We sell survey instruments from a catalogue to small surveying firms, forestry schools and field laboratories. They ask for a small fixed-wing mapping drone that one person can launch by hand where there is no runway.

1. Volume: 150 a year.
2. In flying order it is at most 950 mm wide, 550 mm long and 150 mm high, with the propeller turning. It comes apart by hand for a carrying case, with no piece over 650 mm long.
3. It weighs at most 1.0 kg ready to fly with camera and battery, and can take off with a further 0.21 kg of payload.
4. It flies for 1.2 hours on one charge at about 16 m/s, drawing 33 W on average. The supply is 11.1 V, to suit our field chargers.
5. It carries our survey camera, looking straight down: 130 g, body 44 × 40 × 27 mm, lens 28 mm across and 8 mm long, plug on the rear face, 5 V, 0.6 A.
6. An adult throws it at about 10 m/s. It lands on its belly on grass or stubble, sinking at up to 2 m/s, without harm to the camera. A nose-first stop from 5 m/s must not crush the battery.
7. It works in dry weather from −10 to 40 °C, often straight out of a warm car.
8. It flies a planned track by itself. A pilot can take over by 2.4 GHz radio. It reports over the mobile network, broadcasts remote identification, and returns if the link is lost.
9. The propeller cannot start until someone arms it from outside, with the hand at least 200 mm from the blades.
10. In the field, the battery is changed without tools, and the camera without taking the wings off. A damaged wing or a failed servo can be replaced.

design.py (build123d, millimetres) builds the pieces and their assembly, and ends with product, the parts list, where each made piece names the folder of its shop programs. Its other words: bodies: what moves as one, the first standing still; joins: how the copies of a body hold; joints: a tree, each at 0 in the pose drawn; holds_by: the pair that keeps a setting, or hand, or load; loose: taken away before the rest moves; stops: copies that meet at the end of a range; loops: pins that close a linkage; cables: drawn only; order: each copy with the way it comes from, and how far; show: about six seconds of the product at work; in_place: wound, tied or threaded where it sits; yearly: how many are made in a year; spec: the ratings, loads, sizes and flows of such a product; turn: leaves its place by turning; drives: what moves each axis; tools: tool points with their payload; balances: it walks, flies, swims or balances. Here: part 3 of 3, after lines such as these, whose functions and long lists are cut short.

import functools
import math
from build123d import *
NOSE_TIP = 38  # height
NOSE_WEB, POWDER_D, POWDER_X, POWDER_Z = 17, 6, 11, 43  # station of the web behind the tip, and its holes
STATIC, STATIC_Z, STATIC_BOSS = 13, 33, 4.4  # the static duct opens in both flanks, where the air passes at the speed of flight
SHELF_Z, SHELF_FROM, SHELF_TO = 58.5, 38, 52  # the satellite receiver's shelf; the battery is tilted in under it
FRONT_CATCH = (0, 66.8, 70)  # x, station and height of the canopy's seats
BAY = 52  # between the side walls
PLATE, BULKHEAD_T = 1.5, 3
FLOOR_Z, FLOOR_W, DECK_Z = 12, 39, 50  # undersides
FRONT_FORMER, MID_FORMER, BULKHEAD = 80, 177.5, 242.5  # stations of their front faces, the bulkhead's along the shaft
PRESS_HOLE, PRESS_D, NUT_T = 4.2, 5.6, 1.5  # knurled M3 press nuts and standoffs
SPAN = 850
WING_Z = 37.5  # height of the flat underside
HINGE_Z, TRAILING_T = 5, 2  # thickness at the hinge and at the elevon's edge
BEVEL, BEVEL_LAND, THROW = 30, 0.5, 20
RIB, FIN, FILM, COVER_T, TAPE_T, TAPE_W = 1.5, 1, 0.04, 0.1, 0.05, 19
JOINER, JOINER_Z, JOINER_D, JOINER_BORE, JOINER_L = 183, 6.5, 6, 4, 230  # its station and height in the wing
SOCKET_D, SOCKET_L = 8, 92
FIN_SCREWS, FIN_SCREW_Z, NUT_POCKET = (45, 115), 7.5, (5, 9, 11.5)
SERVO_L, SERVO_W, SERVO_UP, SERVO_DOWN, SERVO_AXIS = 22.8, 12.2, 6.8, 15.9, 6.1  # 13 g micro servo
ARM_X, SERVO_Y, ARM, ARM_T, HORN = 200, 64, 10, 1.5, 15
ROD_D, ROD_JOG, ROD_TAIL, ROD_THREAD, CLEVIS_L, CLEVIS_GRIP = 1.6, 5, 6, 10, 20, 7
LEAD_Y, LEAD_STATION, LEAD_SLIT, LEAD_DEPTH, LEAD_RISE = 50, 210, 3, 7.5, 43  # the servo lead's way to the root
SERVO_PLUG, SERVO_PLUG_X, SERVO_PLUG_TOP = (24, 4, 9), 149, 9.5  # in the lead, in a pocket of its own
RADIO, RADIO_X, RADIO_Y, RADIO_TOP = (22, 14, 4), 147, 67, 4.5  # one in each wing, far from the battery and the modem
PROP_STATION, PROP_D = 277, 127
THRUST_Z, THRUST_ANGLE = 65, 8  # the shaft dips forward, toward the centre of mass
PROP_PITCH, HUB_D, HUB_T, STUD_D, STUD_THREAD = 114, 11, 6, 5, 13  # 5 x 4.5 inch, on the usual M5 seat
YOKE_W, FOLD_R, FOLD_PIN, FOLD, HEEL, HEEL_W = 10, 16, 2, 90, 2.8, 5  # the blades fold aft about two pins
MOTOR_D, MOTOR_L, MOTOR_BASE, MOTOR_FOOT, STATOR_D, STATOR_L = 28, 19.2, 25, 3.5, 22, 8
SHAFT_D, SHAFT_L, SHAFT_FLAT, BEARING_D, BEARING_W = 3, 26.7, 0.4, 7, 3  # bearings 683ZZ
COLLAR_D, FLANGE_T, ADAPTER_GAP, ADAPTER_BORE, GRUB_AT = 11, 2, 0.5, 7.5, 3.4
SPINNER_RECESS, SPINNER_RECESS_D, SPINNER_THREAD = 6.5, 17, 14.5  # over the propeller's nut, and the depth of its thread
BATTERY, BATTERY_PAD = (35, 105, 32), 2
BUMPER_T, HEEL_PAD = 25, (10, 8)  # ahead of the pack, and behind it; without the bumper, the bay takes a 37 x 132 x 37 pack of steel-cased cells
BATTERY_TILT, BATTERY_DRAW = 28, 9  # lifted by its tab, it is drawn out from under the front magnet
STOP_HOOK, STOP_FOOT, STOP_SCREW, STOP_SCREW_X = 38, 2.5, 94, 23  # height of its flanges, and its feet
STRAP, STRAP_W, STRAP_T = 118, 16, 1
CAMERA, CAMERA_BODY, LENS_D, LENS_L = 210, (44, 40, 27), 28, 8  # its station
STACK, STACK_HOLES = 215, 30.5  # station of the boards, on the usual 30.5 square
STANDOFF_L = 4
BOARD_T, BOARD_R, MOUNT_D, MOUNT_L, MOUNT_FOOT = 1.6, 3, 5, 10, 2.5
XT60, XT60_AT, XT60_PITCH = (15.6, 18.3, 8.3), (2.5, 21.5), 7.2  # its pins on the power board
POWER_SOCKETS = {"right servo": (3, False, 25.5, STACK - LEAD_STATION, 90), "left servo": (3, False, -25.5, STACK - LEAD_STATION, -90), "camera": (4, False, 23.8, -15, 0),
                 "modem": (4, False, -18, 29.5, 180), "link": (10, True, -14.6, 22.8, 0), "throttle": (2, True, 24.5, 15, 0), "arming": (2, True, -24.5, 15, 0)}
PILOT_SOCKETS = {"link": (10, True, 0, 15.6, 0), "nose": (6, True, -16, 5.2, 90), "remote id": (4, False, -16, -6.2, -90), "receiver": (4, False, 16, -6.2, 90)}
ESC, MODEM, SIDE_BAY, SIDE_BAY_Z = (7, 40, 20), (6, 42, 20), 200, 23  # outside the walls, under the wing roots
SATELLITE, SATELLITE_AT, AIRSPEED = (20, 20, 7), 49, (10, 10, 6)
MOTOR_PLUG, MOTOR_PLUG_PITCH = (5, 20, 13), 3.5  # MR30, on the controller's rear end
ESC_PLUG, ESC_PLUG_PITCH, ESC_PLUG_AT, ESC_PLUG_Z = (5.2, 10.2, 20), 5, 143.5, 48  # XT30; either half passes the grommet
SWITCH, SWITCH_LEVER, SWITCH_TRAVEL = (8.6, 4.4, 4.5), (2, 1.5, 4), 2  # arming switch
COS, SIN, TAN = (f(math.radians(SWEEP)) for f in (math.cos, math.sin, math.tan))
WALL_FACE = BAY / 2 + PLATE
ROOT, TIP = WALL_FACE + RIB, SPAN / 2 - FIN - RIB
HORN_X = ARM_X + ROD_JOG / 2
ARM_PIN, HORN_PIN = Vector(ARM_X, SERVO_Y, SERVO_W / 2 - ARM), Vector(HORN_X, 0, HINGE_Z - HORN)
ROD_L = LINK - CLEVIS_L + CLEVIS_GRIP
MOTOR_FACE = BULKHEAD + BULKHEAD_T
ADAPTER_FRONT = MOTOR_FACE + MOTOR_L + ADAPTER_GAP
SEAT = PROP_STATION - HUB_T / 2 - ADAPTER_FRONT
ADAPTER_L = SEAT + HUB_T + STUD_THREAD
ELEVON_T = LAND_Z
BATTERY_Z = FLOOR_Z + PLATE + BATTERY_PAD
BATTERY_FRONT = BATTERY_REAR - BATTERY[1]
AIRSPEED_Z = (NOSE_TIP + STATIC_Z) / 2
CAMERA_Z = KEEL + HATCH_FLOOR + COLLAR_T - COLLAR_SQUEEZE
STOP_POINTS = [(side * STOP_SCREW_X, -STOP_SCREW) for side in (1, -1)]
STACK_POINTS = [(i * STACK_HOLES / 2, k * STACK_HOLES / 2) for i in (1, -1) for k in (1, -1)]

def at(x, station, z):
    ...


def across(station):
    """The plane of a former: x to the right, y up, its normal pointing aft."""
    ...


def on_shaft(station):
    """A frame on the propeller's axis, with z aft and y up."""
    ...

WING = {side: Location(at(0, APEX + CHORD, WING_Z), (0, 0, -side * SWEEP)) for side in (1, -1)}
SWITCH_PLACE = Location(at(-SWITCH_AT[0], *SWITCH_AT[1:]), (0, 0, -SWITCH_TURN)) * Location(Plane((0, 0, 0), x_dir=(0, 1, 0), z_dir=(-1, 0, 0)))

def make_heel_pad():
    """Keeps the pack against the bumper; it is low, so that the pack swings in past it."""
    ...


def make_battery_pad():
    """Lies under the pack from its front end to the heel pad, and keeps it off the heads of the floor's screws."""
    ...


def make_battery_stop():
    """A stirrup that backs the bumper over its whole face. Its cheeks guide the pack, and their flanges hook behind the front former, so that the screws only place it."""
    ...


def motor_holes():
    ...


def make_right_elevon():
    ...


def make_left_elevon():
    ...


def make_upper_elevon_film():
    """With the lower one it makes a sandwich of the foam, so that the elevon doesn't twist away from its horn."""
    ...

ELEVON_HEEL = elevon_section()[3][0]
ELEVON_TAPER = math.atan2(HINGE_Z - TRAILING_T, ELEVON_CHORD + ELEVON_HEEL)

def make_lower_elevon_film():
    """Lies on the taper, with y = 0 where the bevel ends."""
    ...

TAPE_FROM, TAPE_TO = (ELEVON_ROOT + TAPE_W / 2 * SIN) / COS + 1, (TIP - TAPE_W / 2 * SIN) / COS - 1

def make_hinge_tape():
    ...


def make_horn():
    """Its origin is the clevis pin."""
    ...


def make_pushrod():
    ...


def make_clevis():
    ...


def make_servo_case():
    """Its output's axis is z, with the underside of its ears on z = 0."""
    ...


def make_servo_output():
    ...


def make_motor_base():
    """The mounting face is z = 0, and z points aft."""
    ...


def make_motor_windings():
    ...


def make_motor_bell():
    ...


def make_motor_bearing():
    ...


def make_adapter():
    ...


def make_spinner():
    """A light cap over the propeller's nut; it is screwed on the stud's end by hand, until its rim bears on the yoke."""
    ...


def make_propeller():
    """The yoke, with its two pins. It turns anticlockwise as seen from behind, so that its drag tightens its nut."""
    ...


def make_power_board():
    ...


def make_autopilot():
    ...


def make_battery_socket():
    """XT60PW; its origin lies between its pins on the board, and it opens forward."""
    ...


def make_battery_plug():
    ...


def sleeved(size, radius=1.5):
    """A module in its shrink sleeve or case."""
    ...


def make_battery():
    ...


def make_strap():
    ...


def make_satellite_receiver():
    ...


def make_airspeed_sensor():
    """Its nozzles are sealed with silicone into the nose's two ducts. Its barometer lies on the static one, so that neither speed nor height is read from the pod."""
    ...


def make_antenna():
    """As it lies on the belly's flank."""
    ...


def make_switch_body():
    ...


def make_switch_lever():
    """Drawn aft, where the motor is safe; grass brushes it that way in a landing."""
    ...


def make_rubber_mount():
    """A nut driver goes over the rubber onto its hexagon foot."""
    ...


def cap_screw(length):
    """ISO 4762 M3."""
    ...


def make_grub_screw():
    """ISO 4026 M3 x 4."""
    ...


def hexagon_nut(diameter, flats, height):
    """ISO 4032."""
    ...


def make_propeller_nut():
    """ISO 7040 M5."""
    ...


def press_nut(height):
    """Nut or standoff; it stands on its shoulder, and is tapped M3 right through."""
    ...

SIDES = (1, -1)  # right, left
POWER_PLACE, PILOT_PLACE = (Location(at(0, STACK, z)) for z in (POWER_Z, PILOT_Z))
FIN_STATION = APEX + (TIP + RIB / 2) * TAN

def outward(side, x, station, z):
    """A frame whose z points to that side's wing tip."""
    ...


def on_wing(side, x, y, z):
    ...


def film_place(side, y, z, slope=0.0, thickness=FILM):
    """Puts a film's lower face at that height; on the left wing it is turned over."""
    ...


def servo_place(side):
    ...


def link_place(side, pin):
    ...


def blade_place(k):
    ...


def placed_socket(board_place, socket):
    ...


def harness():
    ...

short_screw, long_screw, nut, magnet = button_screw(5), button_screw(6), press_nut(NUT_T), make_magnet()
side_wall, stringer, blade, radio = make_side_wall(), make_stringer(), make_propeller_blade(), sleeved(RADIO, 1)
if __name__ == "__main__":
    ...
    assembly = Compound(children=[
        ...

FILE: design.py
        *[outward(side, SPAN / 2, FIN_STATION + aft, WING_Z + FIN_SCREW_Z) * long_screw for side in SIDES for aft in FIN_SCREWS],  # Fin screw
        *[outward(side, TIP, FIN_STATION + aft, WING_Z + FIN_SCREW_Z) * Rot(180, 0, 0) * nut for side in SIDES for aft in FIN_SCREWS],  # Fin nut
        WING[1] * make_right_elevon(),  # Right elevon-1
        WING[-1] * make_left_elevon(),  # Left elevon-1
        *[film_place(side, 0, ELEVON_T) * make_upper_elevon_film() for side in SIDES],  # Upper elevon film
        *[film_place(side, ELEVON_HEEL, -FILM, -math.degrees(ELEVON_TAPER)) * make_lower_elevon_film() for side in SIDES],  # Lower elevon film
        *[on_wing(side, (TAPE_FROM + TAPE_TO) / 2, 0, HINGE_Z) * make_hinge_tape() for side in SIDES],  # Hinge tape
        *[on_wing(side, *HORN_PIN) * Location(Plane.YZ) * make_horn() for side in SIDES],  # Horn
        *[servo_place(side) * make_servo_case() for side in SIDES],  # Servo case
        *[servo_place(side) * Rot(0, 0, 90 - side * 90) * make_servo_output() for side in SIDES],  # Servo output
        *[on_wing(side, SERVO_PLUG_X, LEAD_Y, SERVO_PLUG_TOP - SERVO_PLUG[2] / 2) * sleeved(SERVO_PLUG, 0.5) for side in SIDES],  # Servo plug
        *[link_place(side, ARM_PIN) * make_pushrod() for side in SIDES],  # Pushrod
        *[link_place(side, HORN_PIN) * make_clevis() for side in SIDES],  # Clevis
        *[link_place(side, HORN_PIN) * Location((0, CLEVIS_L, 0), (-90, 0, 0)) * hexagon_nut(ROD_D, 3.2, 1.3) for side in SIDES],  # Lock nut
        on_shaft(MOTOR_FACE) * make_motor_base(),  # Motor base-1
        on_shaft(MOTOR_FACE) * make_motor_windings(),  # Motor windings-1
        on_shaft(MOTOR_FACE) * make_motor_bell(),  # Motor bell-1
        *[on_shaft(MOTOR_FACE + z) * make_motor_bearing() for z in (1.5, MOTOR_L - 3 - BEARING_W)],  # Motor bearing
        *[on_shaft(BULKHEAD) * Location(point, (180, 0, 0)) * cap_screw(6) for point in motor_holes()],  # Motor screw
        on_shaft(ADAPTER_FRONT) * make_adapter(),  # Adapter-1
        *[on_shaft(ADAPTER_FRONT + GRUB_AT) * Location((0, y, 0), (turn, 0, 0)) * make_grub_screw() for y, turn in ((SHAFT_D / 2 - SHAFT_FLAT + 4, -90), (-SHAFT_D / 2 - 4, 90))],  # Grub screw
        on_shaft(PROP_STATION) * make_propeller(),  # Propeller-1
        *[blade_place(k) * blade for k in (0, 1)],  # Propeller blade
        on_shaft(PROP_STATION + HUB_T / 2) * make_propeller_nut(),  # Propeller nut-1
        on_shaft(PROP_STATION + HUB_T / 2) * make_spinner(),  # Spinner-1
        Location(at(WALL_FACE + ESC[0] / 2, SIDE_BAY + (ESC[1] + MOTOR_PLUG[1]) / 2, SIDE_BAY_Z)) * sleeved(MOTOR_PLUG, 1),  # Motor plug-1
        Location(at((BAY - ESC_PLUG[0]) / 2, ESC_PLUG_AT, ESC_PLUG_Z)) * sleeved(ESC_PLUG, 1),  # Controller plug-1
        Location(at(WALL_FACE + ESC[0] / 2, SIDE_BAY, SIDE_BAY_Z)) * sleeved(ESC),  # Speed controller-1
        Location(at(-WALL_FACE - MODEM[0] / 2, SIDE_BAY, SIDE_BAY_Z)) * sleeved(MODEM),  # Modem-1
        Location() * make_antenna(),  # Antenna-1
        on_wing(1, RADIO_X, RADIO_Y, RADIO_TOP - RADIO[2] / 2) * radio,  # Receiver-1
        on_wing(-1, RADIO_X, RADIO_Y, RADIO_TOP - RADIO[2] / 2) * radio,  # Remote ID-1
        Location(at(0, SATELLITE_AT, SHELF_Z)) * make_satellite_receiver(),  # Satellite receiver-1
        Location(across(NOSE_WEB)) * Pos(0, AIRSPEED_Z) * make_airspeed_sensor(),  # Airspeed sensor-1
        SWITCH_PLACE * make_switch_body(),  # Switch body-1
        SWITCH_PLACE * make_switch_lever(),  # Switch lever-1
        *[Location(at(x, STACK - y, DECK_Z + PLATE)) * press_nut(STANDOFF_L) for x, y in STACK_POINTS],  # Standoff
        POWER_PLACE * make_power_board(),  # Power board-1
        POWER_PLACE * Pos(*XT60_AT, BOARD_T) * make_battery_socket(),  # Battery socket-1
        *[placed_socket(POWER_PLACE, POWER_SOCKETS[name]) for name in ("right servo", "left servo")],  # Servo connector
        *[placed_socket(POWER_PLACE, POWER_SOCKETS[name]) for name in ("camera", "modem")],  # Payload connector
        *[placed_socket(place, sockets["link"]) for place, sockets in ((POWER_PLACE, POWER_SOCKETS), (PILOT_PLACE, PILOT_SOCKETS))],  # Link connector
        *[placed_socket(POWER_PLACE, POWER_SOCKETS[name]) for name in ("throttle", "arming")],  # Signal connector
        *[placed_socket(PILOT_PLACE, PILOT_SOCKETS[name]) for name in ("receiver", "remote id")],  # Radio connector
        placed_socket(PILOT_PLACE, PILOT_SOCKETS["nose"]),  # Nose connector-1
        *[POWER_PLACE * Pos(x, y, BOARD_T) * make_rubber_mount() for x, y in STACK_POINTS],  # Rubber mount
        PILOT_PLACE * make_autopilot(),  # Autopilot-1
        *[PILOT_PLACE * Pos(x, y, BOARD_T) * short_screw for x, y in STACK_POINTS],  # Board screw
        Location((0, 0, FLOOR_Z + PLATE)) * make_battery_pad(),  # Battery pad-1
        Location(across(MID_FORMER - HEEL_PAD[1])) * Pos(0, FLOOR_Z + PLATE) * make_heel_pad(),  # Heel pad-1
        Location() * make_battery_stop(),  # Battery stop-1
        *[Location((x, y, FLOOR_Z + PLATE + STOP_FOOT)) * long_screw for x, y in STOP_POINTS],  # Stop screw
        *[Location((x, y, FLOOR_Z), (180, 0, 0)) * nut for x, y in STOP_POINTS],  # Stop nut
        Location(at(0, BATTERY_FRONT + BATTERY[1] / 2, BATTERY_Z)) * make_battery(),  # Battery-1
        Location(at(0, STRAP, FLOOR_Z)) * make_strap(),  # Strap-1
        POWER_PLACE * Pos(XT60_AT[0], XT60_AT[1] + XT60[1] - 1.9, BOARD_T) * make_battery_plug(),  # Battery plug-1
    ])

WHITE, DARK, LAMINATE, NYLON = "#f0f0ea plastic", "#332d30 plastic", "#c9c29a plastic", "#55585c plastic"
MOTOR = "brushless outrunner motor 2208, 2300 KV, 200 W, 18 A, shaft 3"
SERVO = "hobby servo micro 13 g, metal gears, 0.18 N m, 5 V"
PROPELLER = "two-blade folding pusher propeller 5 x 4.5 inch, with yoke, bore 5"
ARMING_SWITCH = "slide switch SPDT, 8.6 x 4.4, 2 mm travel, lever 4"
COVERING = "iron-on polyester covering film 0.04, white, 56 g/m2, 560 x 340 off the roll, trimmed on the wing"
RADIOS = {1: "Receiver-1", 2: "Remote ID-1"}  # by the number of their wing
HANDS = [(1, "right", 1), (-1, "left", 2)]  # side, its name, and the number of its copies
FORWARD, AFT, ABOVE, BELOW = [0, 1, 0], [0, -1, 0], [0, 0, 1], [0, 0, -1]

SHAFT_AFT, SHAFT_UP = Plane(on_shaft(PROP_STATION)).z_dir, Plane(on_shaft(PROP_STATION)).y_dir


def made(name, material, finish, **more):
    return {name: {"folder": name.lower().replace(" ", "_"), "material": material, "finish": finish, **more}}


def bought(name, what, material, finish, grams, **more):
    return {name: {"bought": what, "material": material, "finish": finish, "grams": grams, **more}}


def thread(diameter, pitch, start, end, male=False):
    return {"male": male, "d": diameter, "pitch": pitch, "from": list(start), "to": list(end)}


def copies(name, *numbers):
    return [f"{name}-{number}" for number in numbers]


ON_POWER_BOARD = ["Battery socket-1", *copies("Servo connector", 1, 2), *copies("Payload connector", 1, 2), *copies("Signal connector", 1, 2), "Link connector-1"]
ON_AUTOPILOT = ["Link connector-2", *copies("Radio connector", 1, 2), "Nose connector-1"]


def put(names, way=None, travel=20):
    return {"put": [names] if isinstance(names, str) else names, **({"from": list(way), "travel": travel} if way else {})}


def group(name, steps, way, travel):
    return [{"group": name, "steps": steps}, put(f"@{name}", way, travel)]


def wing_joins(hand, n):
    core, film, elevon = (f"{hand.title()} {part}-1" for part in ("wing", "wing film", "elevon"))
    pairs = [(f"{part}-{n}", core) for part in ("Spar", "Spar web", "Joiner socket", "Locating pin", "Root rib", "Tip rib", "Servo case", "Servo plug")]
    pairs += [(f"{part}-{n}", elevon) for part in ("Upper elevon film", "Lower elevon film", "Horn")]
    pairs += [(f"Joiner socket-{n}", f"{rib}-{n}") for rib in ("Root rib", "Spar web")]
    pairs += [(f"{a}-{n}", f"{b}-{n}") for a, b in (("Hinge tape", "Upper elevon film"), ("Locating pin", "Root rib"))]
    return pairs + [(RADIOS[n], core), (film, core), (f"Hinge tape-{n}", film), (f"Servo cover-{n}", film)]


def wing_steps(side, hand, n):
    out, forward = [side, 0, 0], [side * SIN, COS, 0]
    back = list(-Plane(link_place(side, HORN_PIN)).y_dir)
    steps = [
        put(f"{hand.title()} wing-1"),
        *group(f"{hand} socket", [put(f"Joiner socket-{n}"), put(f"Spar web-{n}", out)], BELOW, 20),
        put([f"Spar-{n}", f"Locating pin-{n}"], BELOW),  # the spar bears in the web's notch and in the root rib's slot
        put([f"Servo case-{n}", f"Servo output-{n}", f"Servo plug-{n}", RADIOS[n]], BELOW),
        *group(f"{hand} root", [put(f"Root rib-{n}"), put(f"Root nut-{n}", out)], [-side, 0, 0], 20),
        *group(f"{hand} tip", [put(f"Tip rib-{n}"), put(copies("Fin nut", 2 * n - 1, 2 * n), [-side, 0, 0])], out, 20),
        {"put": [f"{hand.title()} wing film-1"], "in_place": "wound"},  # wrapped round the core and ironed on
        put(f"Servo cover-{n}", BELOW),
        *group(f"{hand} surface", [put(f"{hand.title()} elevon-1"), put(f"Upper elevon film-{n}", ABOVE), put(f"Lower elevon film-{n}", BELOW), put(f"Horn-{n}", BELOW)],
               [-v for v in forward], 20),
        put(f"Hinge tape-{n}", ABOVE),
        {"put": [f"Pushrod-{n}"], "in_place": "threaded"},  # its Z-bend is hooked through the arm's hole
        put(f"Lock nut-{n}", back, ROD_THREAD / 2 + 3),
        {"put": [f"Clevis-{n}"], "in_place": "opened"},  # screwed on until the neutral is right, then sprung over the horn
        put(f"Fin-{n}", out),
        put(copies("Fin screw", 2 * n - 1, 2 * n), out),
    ]
    return [*group(f"{hand} panel", steps, out, SOCKET_L + 20), put(f"Root screw-{n}", [-side, 0, 0], 10)]


def elevon_joints(side, hand, n):
    axis = [COS, -side * SIN, 0]  # a positive turn lowers the trailing edge
    return [
        {"name": f"{hand} elevon", "type": "hinge", "on": "airframe", "moves": f"{hand} elevon", "axis": axis,
         "at": list(on_wing(side, HORN_X, 0, HINGE_Z).position), "range": [-THROW, THROW], "flexes": f"Hinge tape-{n}"},
        {"name": f"{hand} servo", "type": "hinge", "on": "airframe", "moves": f"{hand} servo arm", "axis": axis,
         "at": list(on_wing(side, ARM_X, SERVO_Y, SERVO_W / 2).position)},
        {"name": f"{hand} pushrod", "type": "hinge", "on": f"{hand} servo arm", "moves": f"{hand} pushrod", "axis": axis,
         "at": list(on_wing(side, *ARM_PIN).position)},
    ]


product = {
    "name": "Flying-wing mapping drone",
    "yearly": 150,
    "pieces": {
        **made("Canopy", "PC", WHITE),
        **made("Belly", "PC", WHITE),
        **made("Nose", "PA12", DARK),
        **{key: piece for name in ("Front post", "Right post", "Left post", "Saddle", "Camera well", "Battery stop", "Wear strip") for key, piece in made(name, "PA12", NYLON).items()},
        **made("Tail block", "PA12", WHITE),
        **made("Camera hatch", "PA12", WHITE),
        # The pads are closed-cell foam that gives at about 30 kPa
        # The bumper is expanded polypropylene of 30 g/l, 180 kPa on average: in 17 of its 25 mm it takes 3.4 J, the pack at 5 m/s
        # The collar is microcellular polyurethane that springs back, 140 kPa on average: it takes 0.8 J, the camera at 3.5 m/s or 0.21 kg at 2.7
        **{key: piece for name in ("Bumper", "Lens collar", "Camera pad", "Battery pad", "Heel pad") for key, piece in made(name, "foam", "dark grey foam").items()},
        **{key: piece for name in ("Side wall", "Front former", "Mid former", "Floor", "Deck", "Horn") for key, piece in made(name, "phenolic laminate", LAMINATE).items()},
        **made("Bulkhead", "aluminium 6061-T6", "aluminium"),
        **{key: piece for name in ("Right wing", "Left wing", "Right elevon", "Left elevon") for key, piece in made(name, "foam", WHITE).items()},
        **{key: piece for name in ("Servo cover", "Upper elevon film", "Lower elevon film") for key, piece in made(name, "PET", WHITE).items()},
        **{key: piece for name in ("Root rib", "Tip rib", "Spar web", "Stringer") for key, piece in made(name, "plywood", "plywood").items()},
        **made("Fin", "plywood", "#b23214 paint"),
        **made("Pushrod", "stainless steel 304", "stainless steel", threads=[thread(ROD_D, 0.35, (ROD_JOG / 2, -ROD_L, 0), (ROD_JOG / 2, ROD_THREAD - ROD_L, 0), True)]),
        **made("Adapter", "aluminium 6061-T6", "grey anodised", threads=[thread(STUD_D, 0.8, (0, 0, ADAPTER_L), (0, 0, SEAT + HUB_T - 1.5), True)]),
        **made("Spinner", "PA6", "#8a8790 plastic", threads=[thread(STUD_D, 0.8, (0, 0, SPINNER_RECESS), (0, 0, SPINNER_THREAD))]),
        **made("Power board", "FR4", "green"),
        **made("Autopilot", "FR4", "green"),
        **bought("Joiner", "carbon tube 6 x 4 x 230", "carbon fibre", "black plastic", 5.6),
        **bought("Joiner socket", "carbon tube 8 x 6.1 x 92", "carbon fibre", "black plastic", 2.9),
        **bought("Spar", "carbon strip 5 x 2 x 454, ends cut aslant", "carbon fibre", "black plastic", 7),
        **bought("Locating pin", "carbon rod 3 x 28", "carbon fibre", "black plastic", 0.3),
        **{key: piece for name in ("Right wing film", "Left wing film") for key, piece in bought(name, COVERING, "PET", WHITE, 8, flexible=True).items()},
        **bought("Hinge tape", "polyester hinge tape 19 x 0.05, self-adhesive", "PET", WHITE, 0.5, flexible=True),
        **bought("Window", "coated glass window 32 x 1", "glass", "clear", 2),
        **bought("Servo case", SERVO, "PA6-GF30", "black plastic", 12.2),
        **bought("Servo output", SERVO, "brass and acetal", "white plastic", 1.1),
        **bought("Servo plug", "three-pole servo plug with its lead's socket, keyed, 3 A", "PA6", "black plastic", 0.8),
        **bought("Clevis", "nylon snap clevis M1.6, pin 1.5", "PA6", "white plastic", 0.25, flexible=True,
                 threads=[thread(ROD_D, 0.35, (0, CLEVIS_L, 0), (0, CLEVIS_L - CLEVIS_GRIP - 2, 0))]),
        **bought("Motor base", MOTOR, "aluminium 7075", "black anodised", 4.8, threads=[thread(3, 0.5, (x, y, 0), (x, y, MOTOR_FOOT)) for x, y in motor_holes()]),
        **bought("Motor windings", MOTOR, "copper on silicon steel", "copper", 15.5),
        **bought("Motor bell", MOTOR, "aluminium and steel", "grey anodised", 14.5),
        **bought("Motor bearing", MOTOR, "bearing steel", "steel", 0.4),
        **bought("Propeller", PROPELLER, "PA6-GF30", "#3a3a3c plastic", 2.8),
        **bought("Propeller blade", PROPELLER, "PA6-GF30", "#3a3a3c plastic", 0.9),
        **bought("Motor plug", "MR30 three-pole plug pair, keyed, 30 A", "PA6", "yellow plastic", 2.5),
        **bought("Controller plug", "XT30 two-pole plug pair, keyed, 30 A", "PA6", "yellow plastic", 2),
        **bought("Speed controller", "brushless speed controller 30 A, 9 to 17 V, with brake", "FR4", "blue plastic", 18),
        **bought("Modem", "4G LTE modem module, 5 V 1 A", "FR4", "#2d5f3a plastic", 12),
        **bought("Antenna", "flexible 4G antenna 40 x 14, U.FL lead", "PET", "black plastic", 1),
        **bought("Receiver", "2.4 GHz control receiver with ceramic antenna, 5 V 0.1 A", "FR4", "black plastic", 2),
        **bought("Remote ID", "remote identification module with printed antenna, 5 V 0.1 A", "FR4", "#2d5f3a plastic", 2),
        **bought("Satellite receiver", "GNSS receiver with ceramic antenna and I2C through port, 5 V 0.05 A", "FR4", "#b9a58a plastic", 8),
        **bought("Airspeed sensor", "air data sensor module, 1500 Pa differential, with a barometer on its static port, I2C, 5 V 0.01 A", "FR4", "black plastic", 1.5),
        **bought("Switch body", ARMING_SWITCH, "zinc steel", "zinc steel", 0.37),
        **bought("Switch lever", ARMING_SWITCH, "pom", "black plastic", 0.04),
        **bought("Camera", "survey camera 20 MP, 5 V 0.6 A", "aluminium", "black anodised", 130),
        **bought("Battery", "lithium polymer battery pack 3S, 11.1 V 3.6 Ah, 25 A, with protection board, thermistor and pull tab", "lithium cells in a sleeve", "#27468c plastic", 245),
        **bought("Battery plug", "XT60 plug, keyed, 60 A", "PA6", "yellow plastic", 4),
        **bought("Battery socket", "XT60PW board socket, keyed, 60 A", "PA6", "yellow plastic", 4),
        **bought("Strap", "hook-and-loop cinch strap 16 x 200", "fabric", "black fabric", 2),
        **bought("Servo connector", "JST GH 3-way side-entry socket with its plug", "PA6", "ivory plastic", 0.25),
        **bought("Payload connector", "JST GH 4-way side-entry socket with its plug", "PA6", "ivory plastic", 0.3),
        **bought("Radio connector", "JST GH 4-way side-entry socket with its plug", "PA6", "ivory plastic", 0.3),
        **bought("Signal connector", "JST GH 2-way top-entry socket with its plug", "PA6", "ivory plastic", 0.2),
        **bought("Nose connector", "JST GH 6-way top-entry socket with its plug", "PA6", "ivory plastic", 0.4),
        **bought("Link connector", "JST GH 10-way top-entry socket with its plug", "PA6", "ivory plastic", 0.6),
        **bought("Rubber mount", "anti-vibration standoff 5 x 10 of soft silicone rubber, 0.5 N/mm in shear, with hexagon foot, M3 stud and tapped hole", "rubber on brass", "black rubber", 0.9,
                 threads=[thread(3, 0.5, (0, 0, 0), (0, 0, -5.5), True), thread(3, 0.5, (0, 0, MOUNT_L), (0, 0, MOUNT_L - 4.5))]),
        **bought("Standoff", "knurled broaching standoff M3 x 4 for a 4.2 hole in laminate", "steel", "zinc steel", 0.6, threads=[thread(3, 0.5, (0, 0, STANDOFF_L), (0, 0, -PLATE))]),
        **bought("Grommet", "rubber grommet for a 16 mm hole, 16 x 12, 1.5 mm panel", "rubber", "black rubber", 1.38, flexible=True),
        **{key: piece for name in ("Root nut", "Fin nut", "Stop nut")
           for key, piece in bought(name, "knurled press nut M3 for a 4.2 hole, shoulder 5.6 x 1.5", "steel", "zinc steel", 0.3, threads=[thread(3, 0.5, (0, 0, NUT_T), (0, 0, -PLATE))]).items()},
        # Nylon screws stay tight by their own friction; thread locker would craze the polycarbonate.
        **{key: piece for name in ("Hatch screw", "Stop screw", "Fin screw")
           for key, piece in bought(name, "nylon button head screw M3 x 6", "PA6", "white plastic", 0.07, threads=[thread(3, 0.5, (0, 0, 0), (0, 0, -6), True)]).items()},
        **bought("Root screw", "nylon thumb screw M3 x 6, head 12 x 4", "PA6", "white plastic", 0.5, threads=[thread(3, 0.5, (0, 0, 0), (0, 0, -6), True)]),
        # Motor, board, well and grub screws are set with thread locker.
        **{name: {"bought": size} for name, size in {
            "Magnet": "MAGNET 6x3", "Insert": "INSERT M3x4", "Well insert": "INSERT M3x4", "Floor screw": "WOOD 2x8", "Motor screw": "ISO4762 M3x6",
            "Board screw": "ISO7380 M3x5", "Well screw": "ISO7380 M3x5", "Propeller nut": "ISO7040 M5", "Lock nut": "ISO4032 M1.6", "Grub screw": "ISO4026 M3x4"}.items()},
    },
    "bodies": {
        "airframe": ["Floor-1"],
        "canopy": ["Canopy-1", "Front post-1", "Right post-1", "Left post-1", *copies("Magnet", 4, 5, 6)],
        "rotor": ["Motor bell-1", "Adapter-1", *copies("Grub screw", 1, 2), "Propeller-1", "Propeller nut-1", "Spinner-1"],
        **{f"blade {n}": [f"Propeller blade-{n}"] for n in (1, 2)},
        "arming lever": ["Switch lever-1"],
        **{f"{hand} elevon": [f"{hand.title()} elevon-1", f"Upper elevon film-{n}", f"Lower elevon film-{n}", f"Horn-{n}"] for _, hand, n in HANDS},
        **{f"{hand} servo arm": [f"Servo output-{n}"] for _, hand, n in HANDS},
        **{f"{hand} pushrod": [f"Pushrod-{n}", f"Lock nut-{n}", f"Clevis-{n}"] for _, hand, n in HANDS},
    },
    "joins": [
        *[[a, b, "glue"] for a, b in [
            *[(part, wall) for part in ("Front former-1", "Mid former-1", "Bulkhead-1", "Deck-1", "Joiner-1") for wall in copies("Side wall", 1, 2)],
            ("Floor-1", "Front former-1"), ("Floor-1", "Mid former-1"), ("Deck-1", "Mid former-1"), ("Deck-1", "Bulkhead-1"),
            # Stringers and nose only bear on belly and walls, so that the frame lifts out by its six screws, once the battery's stop is out.
            *[(f"Stringer-{n}", f"Side wall-{n}") for n in (1, 2)],
            ("Camera pad-1", "Deck-1"), ("Camera pad-2", "Deck-1"), ("Battery pad-1", "Floor-1"), ("Heel pad-1", "Mid former-1"),
            # Controller, radios, bumper and the fixed halves of the plugs sit on foam tape, and servos in silicone; all peel off
            ("Speed controller-1", "Side wall-1"), ("Controller plug-1", "Side wall-1"), ("Modem-1", "Side wall-2"), ("Bumper-1", "Battery stop-1"),
            *[(part, "Belly-1") for part in ("Saddle-1", "Camera well-1", "Tail block-1", "Wear strip-1", "Nose-1", "Antenna-1")],
            *[(part, "Nose-1") for part in ("Satellite receiver-1", "Airspeed sensor-1", "Switch body-1", "Magnet-1")],
            ("Magnet-2", "Tail block-1"), ("Magnet-3", "Tail block-1"),
            *[(post, other) for k, post in enumerate(("Front post-1", "Right post-1", "Left post-1")) for other in ("Canopy-1", f"Magnet-{k + 4}")],
            ("Window-1", "Camera hatch-1"), ("Lens collar-1", "Camera hatch-1"),
            *[pair for _, hand, n in HANDS for pair in wing_joins(hand, n)]]],
        *[[part, "Deck-1", "press"] for part in copies("Standoff", 1, 2, 3, 4)],
        *[[part, "Floor-1", "press"] for part in copies("Stop nut", 1, 2)],
        *[[f"Root nut-{n}", f"Root rib-{n}", "press"] for n in (1, 2)],
        *[[part, f"Tip rib-{n}", "press"] for n in (1, 2) for part in copies("Fin nut", 2 * n - 1, 2 * n)],
        *[[part, "Camera well-1", "press"] for name in ("Insert", "Well insert") for part in copies(name, 1, 2)],  # their knurls are melted in
        *[[f"Grommet-{n}", f"Side wall-{n}", "snap"] for n in (1, 2)],
        *[[part, "Power board-1", "solder"] for part in ON_POWER_BOARD],
        *[[part, "Autopilot-1", "solder"] for part in ON_AUTOPILOT],
        ["Motor plug-1", "Speed controller-1", "solder"],
        ["Battery plug-1", "Battery socket-1", "press"],  # its sprung contacts hold it, and it is pulled by hand
        ["Strap-1", "Battery-1", "tie"], ["Strap-1", "Floor-1", "tie"],  # drawn tight through its buckle and shut by hook and loop
    ],
    "joints": [
        {"name": "propeller", "type": "hinge", "on": "airframe", "moves": "rotor", "at": list(at(0, PROP_STATION, THRUST_Z)), "axis": list(SHAFT_AFT)},
        *[{"name": f"blade {k + 1}", "type": "hinge", "on": "rotor", "moves": f"blade {k + 1}", "at": list(blade_place(k).position),
           "axis": list(-Plane(blade_place(k)).y_dir), "range": [0, FOLD], "holds_by": "load"} for k in (0, 1)],
        {"name": "arming", "type": "slide", "on": "airframe", "moves": "arming lever", "at": list(SWITCH_PLACE.position), "axis": list(Plane(SWITCH_PLACE).x_dir),
         "range": [0, SWITCH_TRAVEL], "holds_by": ["Switch lever-1", "Switch body-1"]},
        *[joint for hand in HANDS for joint in elevon_joints(*hand)],
        # Three pairs of magnets hold the canopy with about 25 N; it is peeled off by its nail notches for battery, plugs, wing screws and log card
        {"name": "canopy", "type": "slide", "on": "airframe", "moves": "canopy", "at": list(at(*FRONT_CATCH)), "axis": ABOVE, "range": [0, 60], "loose": True},
    ],
    "stops": [
        *[{"joint": f"blade {n}", "at": end, "between": [f"Propeller blade-{n}", "Propeller-1"]} for n in (1, 2) for end in (0, FOLD)],
        *[{"joint": "arming", "at": end, "between": ["Switch lever-1", "Switch body-1"]} for end in (0, SWITCH_TRAVEL)],
    ],
    "loops": [{"between": [f"{hand} pushrod", f"{hand} elevon"], "at": list(on_wing(side, *HORN_PIN).position), "axis": [COS, -side * SIN, 0]} for side, hand, _ in HANDS],
    "drives": [
        {"joint": "propeller", "by": ["Motor windings-1", "Motor bell-1"], "rated": 0.05, "peak": 0.07, "speed": 120000, "brake": False},
        *[{"joint": f"{hand} elevon", "by": [f"Servo case-{n}", f"Servo output-{n}"], "rated": 0.06 * HORN / ARM, "peak": 0.18 * HORN / ARM,
           "speed": 600 * ARM / HORN, "brake": False} for _, hand, n in HANDS],
    ],
    "tools": [{"on": "Camera-1", "at": list(at(0, CAMERA, CAMERA_Z - LENS_L)), "payload_kg": 0.21}],  # 1.11 kg at take-off
    "balances": True,  # it flies; on the ground it lies on its belly
    # Battery rail, 11.1 V (9 to 17 V), 22 A at most: pack with its protection, XT60 plug (the main switch), shunt, 16 AWG leads through
    #   the XT30 plug, 30 A speed controller, MR30 plug, three 16 AWG phases, motor (18 A; on four cells the throttle is limited).
    #   The controller takes its pulses by a GH 2 plug, stops the motor when they cease, and brakes it by its windings, so that the blades fold.
    # Each of the three converters on the power board has a 2 A fuse ahead of it.
    # Servo rail, 5 V 2 A, converter U1: both servos (0.8 A each at stall), each by its plug in the wing and a three-core lead to a GH 3 plug.
    # Payload rail, 5 V 2 A, converter U2: 4G modem (1 A in bursts, serial line, coax to its antenna) and camera (0.6 A, trigger), by GH 4 plugs.
    # Autopilot rail, 5 V 1 A, converter U3: by the ten-way link, which also carries current, voltage, three pulse lines, trigger and
    #   the modem's serial line. It feeds control receiver and remote identification by GH 4 plugs, and satellite receiver (serial line) and
    #   air data sensor (I2C; airspeed and height) by a GH 6 plug; diodes keep it and USB apart, and a TVS array guards the USB socket.
    # 3.3 V 0.2 A, the autopilot's regulator: microcontroller, gyros and accelerometers, stand-by barometer and log card.
    # The stop is the arming switch on the nose, 250 ahead of the blades: by a GH 2 plug it breaks the controller's pulse line, whatever the
    #   autopilot does. In flight the ground station stops the motor and a lost link starts the return; pulling the XT60 plug isolates everything.
    "cables": harness(),
    "order": [
        put("Floor-1"),
        put(copies("Stop nut", 1, 2), BELOW),
        put("Front former-1", FORWARD),
        put("Mid former-1", AFT),
        *group("deck", [put("Deck-1"), put(copies("Standoff", 1, 2, 3, 4), ABOVE)], ABOVE, 20),
        *group("motor", [
            put("Bulkhead-1"),
            put(["Motor base-1", "Motor windings-1", "Motor bell-1", *copies("Motor bearing", 1, 2)], SHAFT_AFT),
            put(copies("Motor screw", 1, 2, 3, 4), -SHAFT_AFT, 10),  # in service, with the boards lifted, a key lines up through the deck's notch
            put("Adapter-1", SHAFT_AFT),
            put("Grub screw-1", SHAFT_UP, 10),
            put("Grub screw-2", -SHAFT_UP, 10)], AFT, 20),
        *[step for side, _, n in HANDS for step in group(f"wall {n}", [put(f"Side wall-{n}"), put([f"Stringer-{n}", f"Grommet-{n}"], [side, 0, 0])], [side, 0, 0], 20)],
        put("Joiner-1", [1, 0, 0], JOINER_L),
        put(copies("Camera pad", 1, 2), BELOW, 45),
        *group("controller", [put("Speed controller-1"), put("Motor plug-1", AFT)], [1, 0, 0], 20),
        put("Controller plug-1", ABOVE),
        put("Modem-1", [-1, 0, 0]),
        *group("power", [put("Power board-1"), put(ON_POWER_BOARD, ABOVE)], ABOVE, 35),
        put(copies("Rubber mount", 1, 2, 3, 4), ABOVE),
        *group("pilot", [put("Autopilot-1"), put(ON_AUTOPILOT, ABOVE)], ABOVE, 25),
        put(copies("Board screw", 1, 2, 3, 4), ABOVE),
        {"put": ["Strap-1"], "in_place": "threaded"},
        put("Saddle-1", BELOW),
        put(copies("Floor screw", 1, 2), ABOVE, 55),
        *group("well", [put("Camera well-1"), put(copies("Insert", 1, 2), BELOW), *[put(f"Well insert-{n}", [side, 0, 0]) for side, _, n in HANDS]], BELOW, 50),
        put(copies("Floor screw", 3, 4), ABOVE, 55),
        *[put(f"Well screw-{n}", [side, 0, 0]) for side, _, n in HANDS],
        *group("belly", [
            put("Belly-1"),
            put(["Tail block-1", "Antenna-1"], ABOVE, 40),
            put("Wear strip-1", BELOW),
            put(copies("Magnet", 2, 3), ABOVE)], BELOW, 55),
        put("Heel pad-1", FORWARD),
        put("Battery pad-1", ABOVE, 55),
        *group("nose", [
            put("Nose-1"),
            {"put": ["Switch body-1", "Switch lever-1"], "path": [list(-12 * Plane(SWITCH_PLACE).z_dir), [0, -55, 0]]},
            put(["Airspeed sensor-1", "Satellite receiver-1"], AFT, 55),
            put("Magnet-1", ABOVE, 5)], ABOVE, 50),
        {"group": "stop", "steps": [put("Battery stop-1"), put("Bumper-1", ABOVE, 35)]},
        {"put": ["@stop"], "path": [[0, -38, 0], [0, 0, 60]]},
        put(copies("Stop screw", 1, 2), ABOVE, 55),
        *[step for hand in HANDS for step in wing_steps(*hand)],
        put("Camera-1", BELOW, 50),
        *group("hatch", [put("Camera hatch-1"), put("Window-1", ABOVE), put("Lens collar-1", ABOVE)], BELOW, 20),
        put(copies("Hatch screw", 1, 2), BELOW),
        put(["Propeller-1", *copies("Propeller blade", 1, 2)], SHAFT_AFT),
        put("Propeller nut-1", SHAFT_AFT),
        put("Spinner-1", SHAFT_AFT),
        {"put": ["Battery-1"], "turn": {"at": list(at(0, BATTERY_FRONT, BATTERY_Z + BATTERY[2])), "axis": [-1, 0, 0], "angle": BATTERY_TILT},
         "path": [list(Vector(0, -BATTERY_DRAW).rotate(Axis.X, -BATTERY_TILT)), [0, 0, 60]]},
        put("Battery plug-1", FORWARD, 10),
        *group("canopy", [put("Canopy-1"), put(["Front post-1", "Right post-1", "Left post-1"], BELOW, 40), put(copies("Magnet", 4, 5, 6), BELOW)], ABOVE, 50),
    ],
    "show": [
        {"move": {"arming": SWITCH_TRAVEL}, "seconds": 0.3},
        {"move": {"propeller": 720}, "seconds": 0.7},
        {"move": {"propeller": 2160, "right elevon": -THROW, "left elevon": -THROW}, "seconds": 0.9, "steady": True},
        {"move": {"propeller": 3600, "right elevon": -THROW, "left elevon": THROW}, "seconds": 0.9, "steady": True},
        {"move": {"propeller": 5400, "right elevon": THROW, "left elevon": -THROW}, "seconds": 1.1, "steady": True},
        {"move": {"propeller": 6840, "right elevon": THROW, "left elevon": THROW}, "seconds": 0.9, "steady": True},
        {"move": {"propeller": 7560, "right elevon": 0, "left elevon": 0}, "seconds": 0.8},
        {"move": {"blade 1": FOLD, "blade 2": FOLD, "right elevon": -THROW / 2, "left elevon": -THROW / 2}, "seconds": 0.8},
    ],
    "spec": {"size": [SPAN, 485, 120], "grams": 897, "volts": 11.1, "watts": 33, "run_hours": 1.2,
             "flows": [{"of": "air", "bar": 0.015, "in": list(mouth), "out": list(at(0, NOSE_WEB - 1, z)), "bore": 0.8}
                       for mouth, z in ((at(0, 1, NOSE_TIP), NOSE_TIP), (at(17, STATIC, STATIC_Z), STATIC_Z))]},  # total and static pressure
}
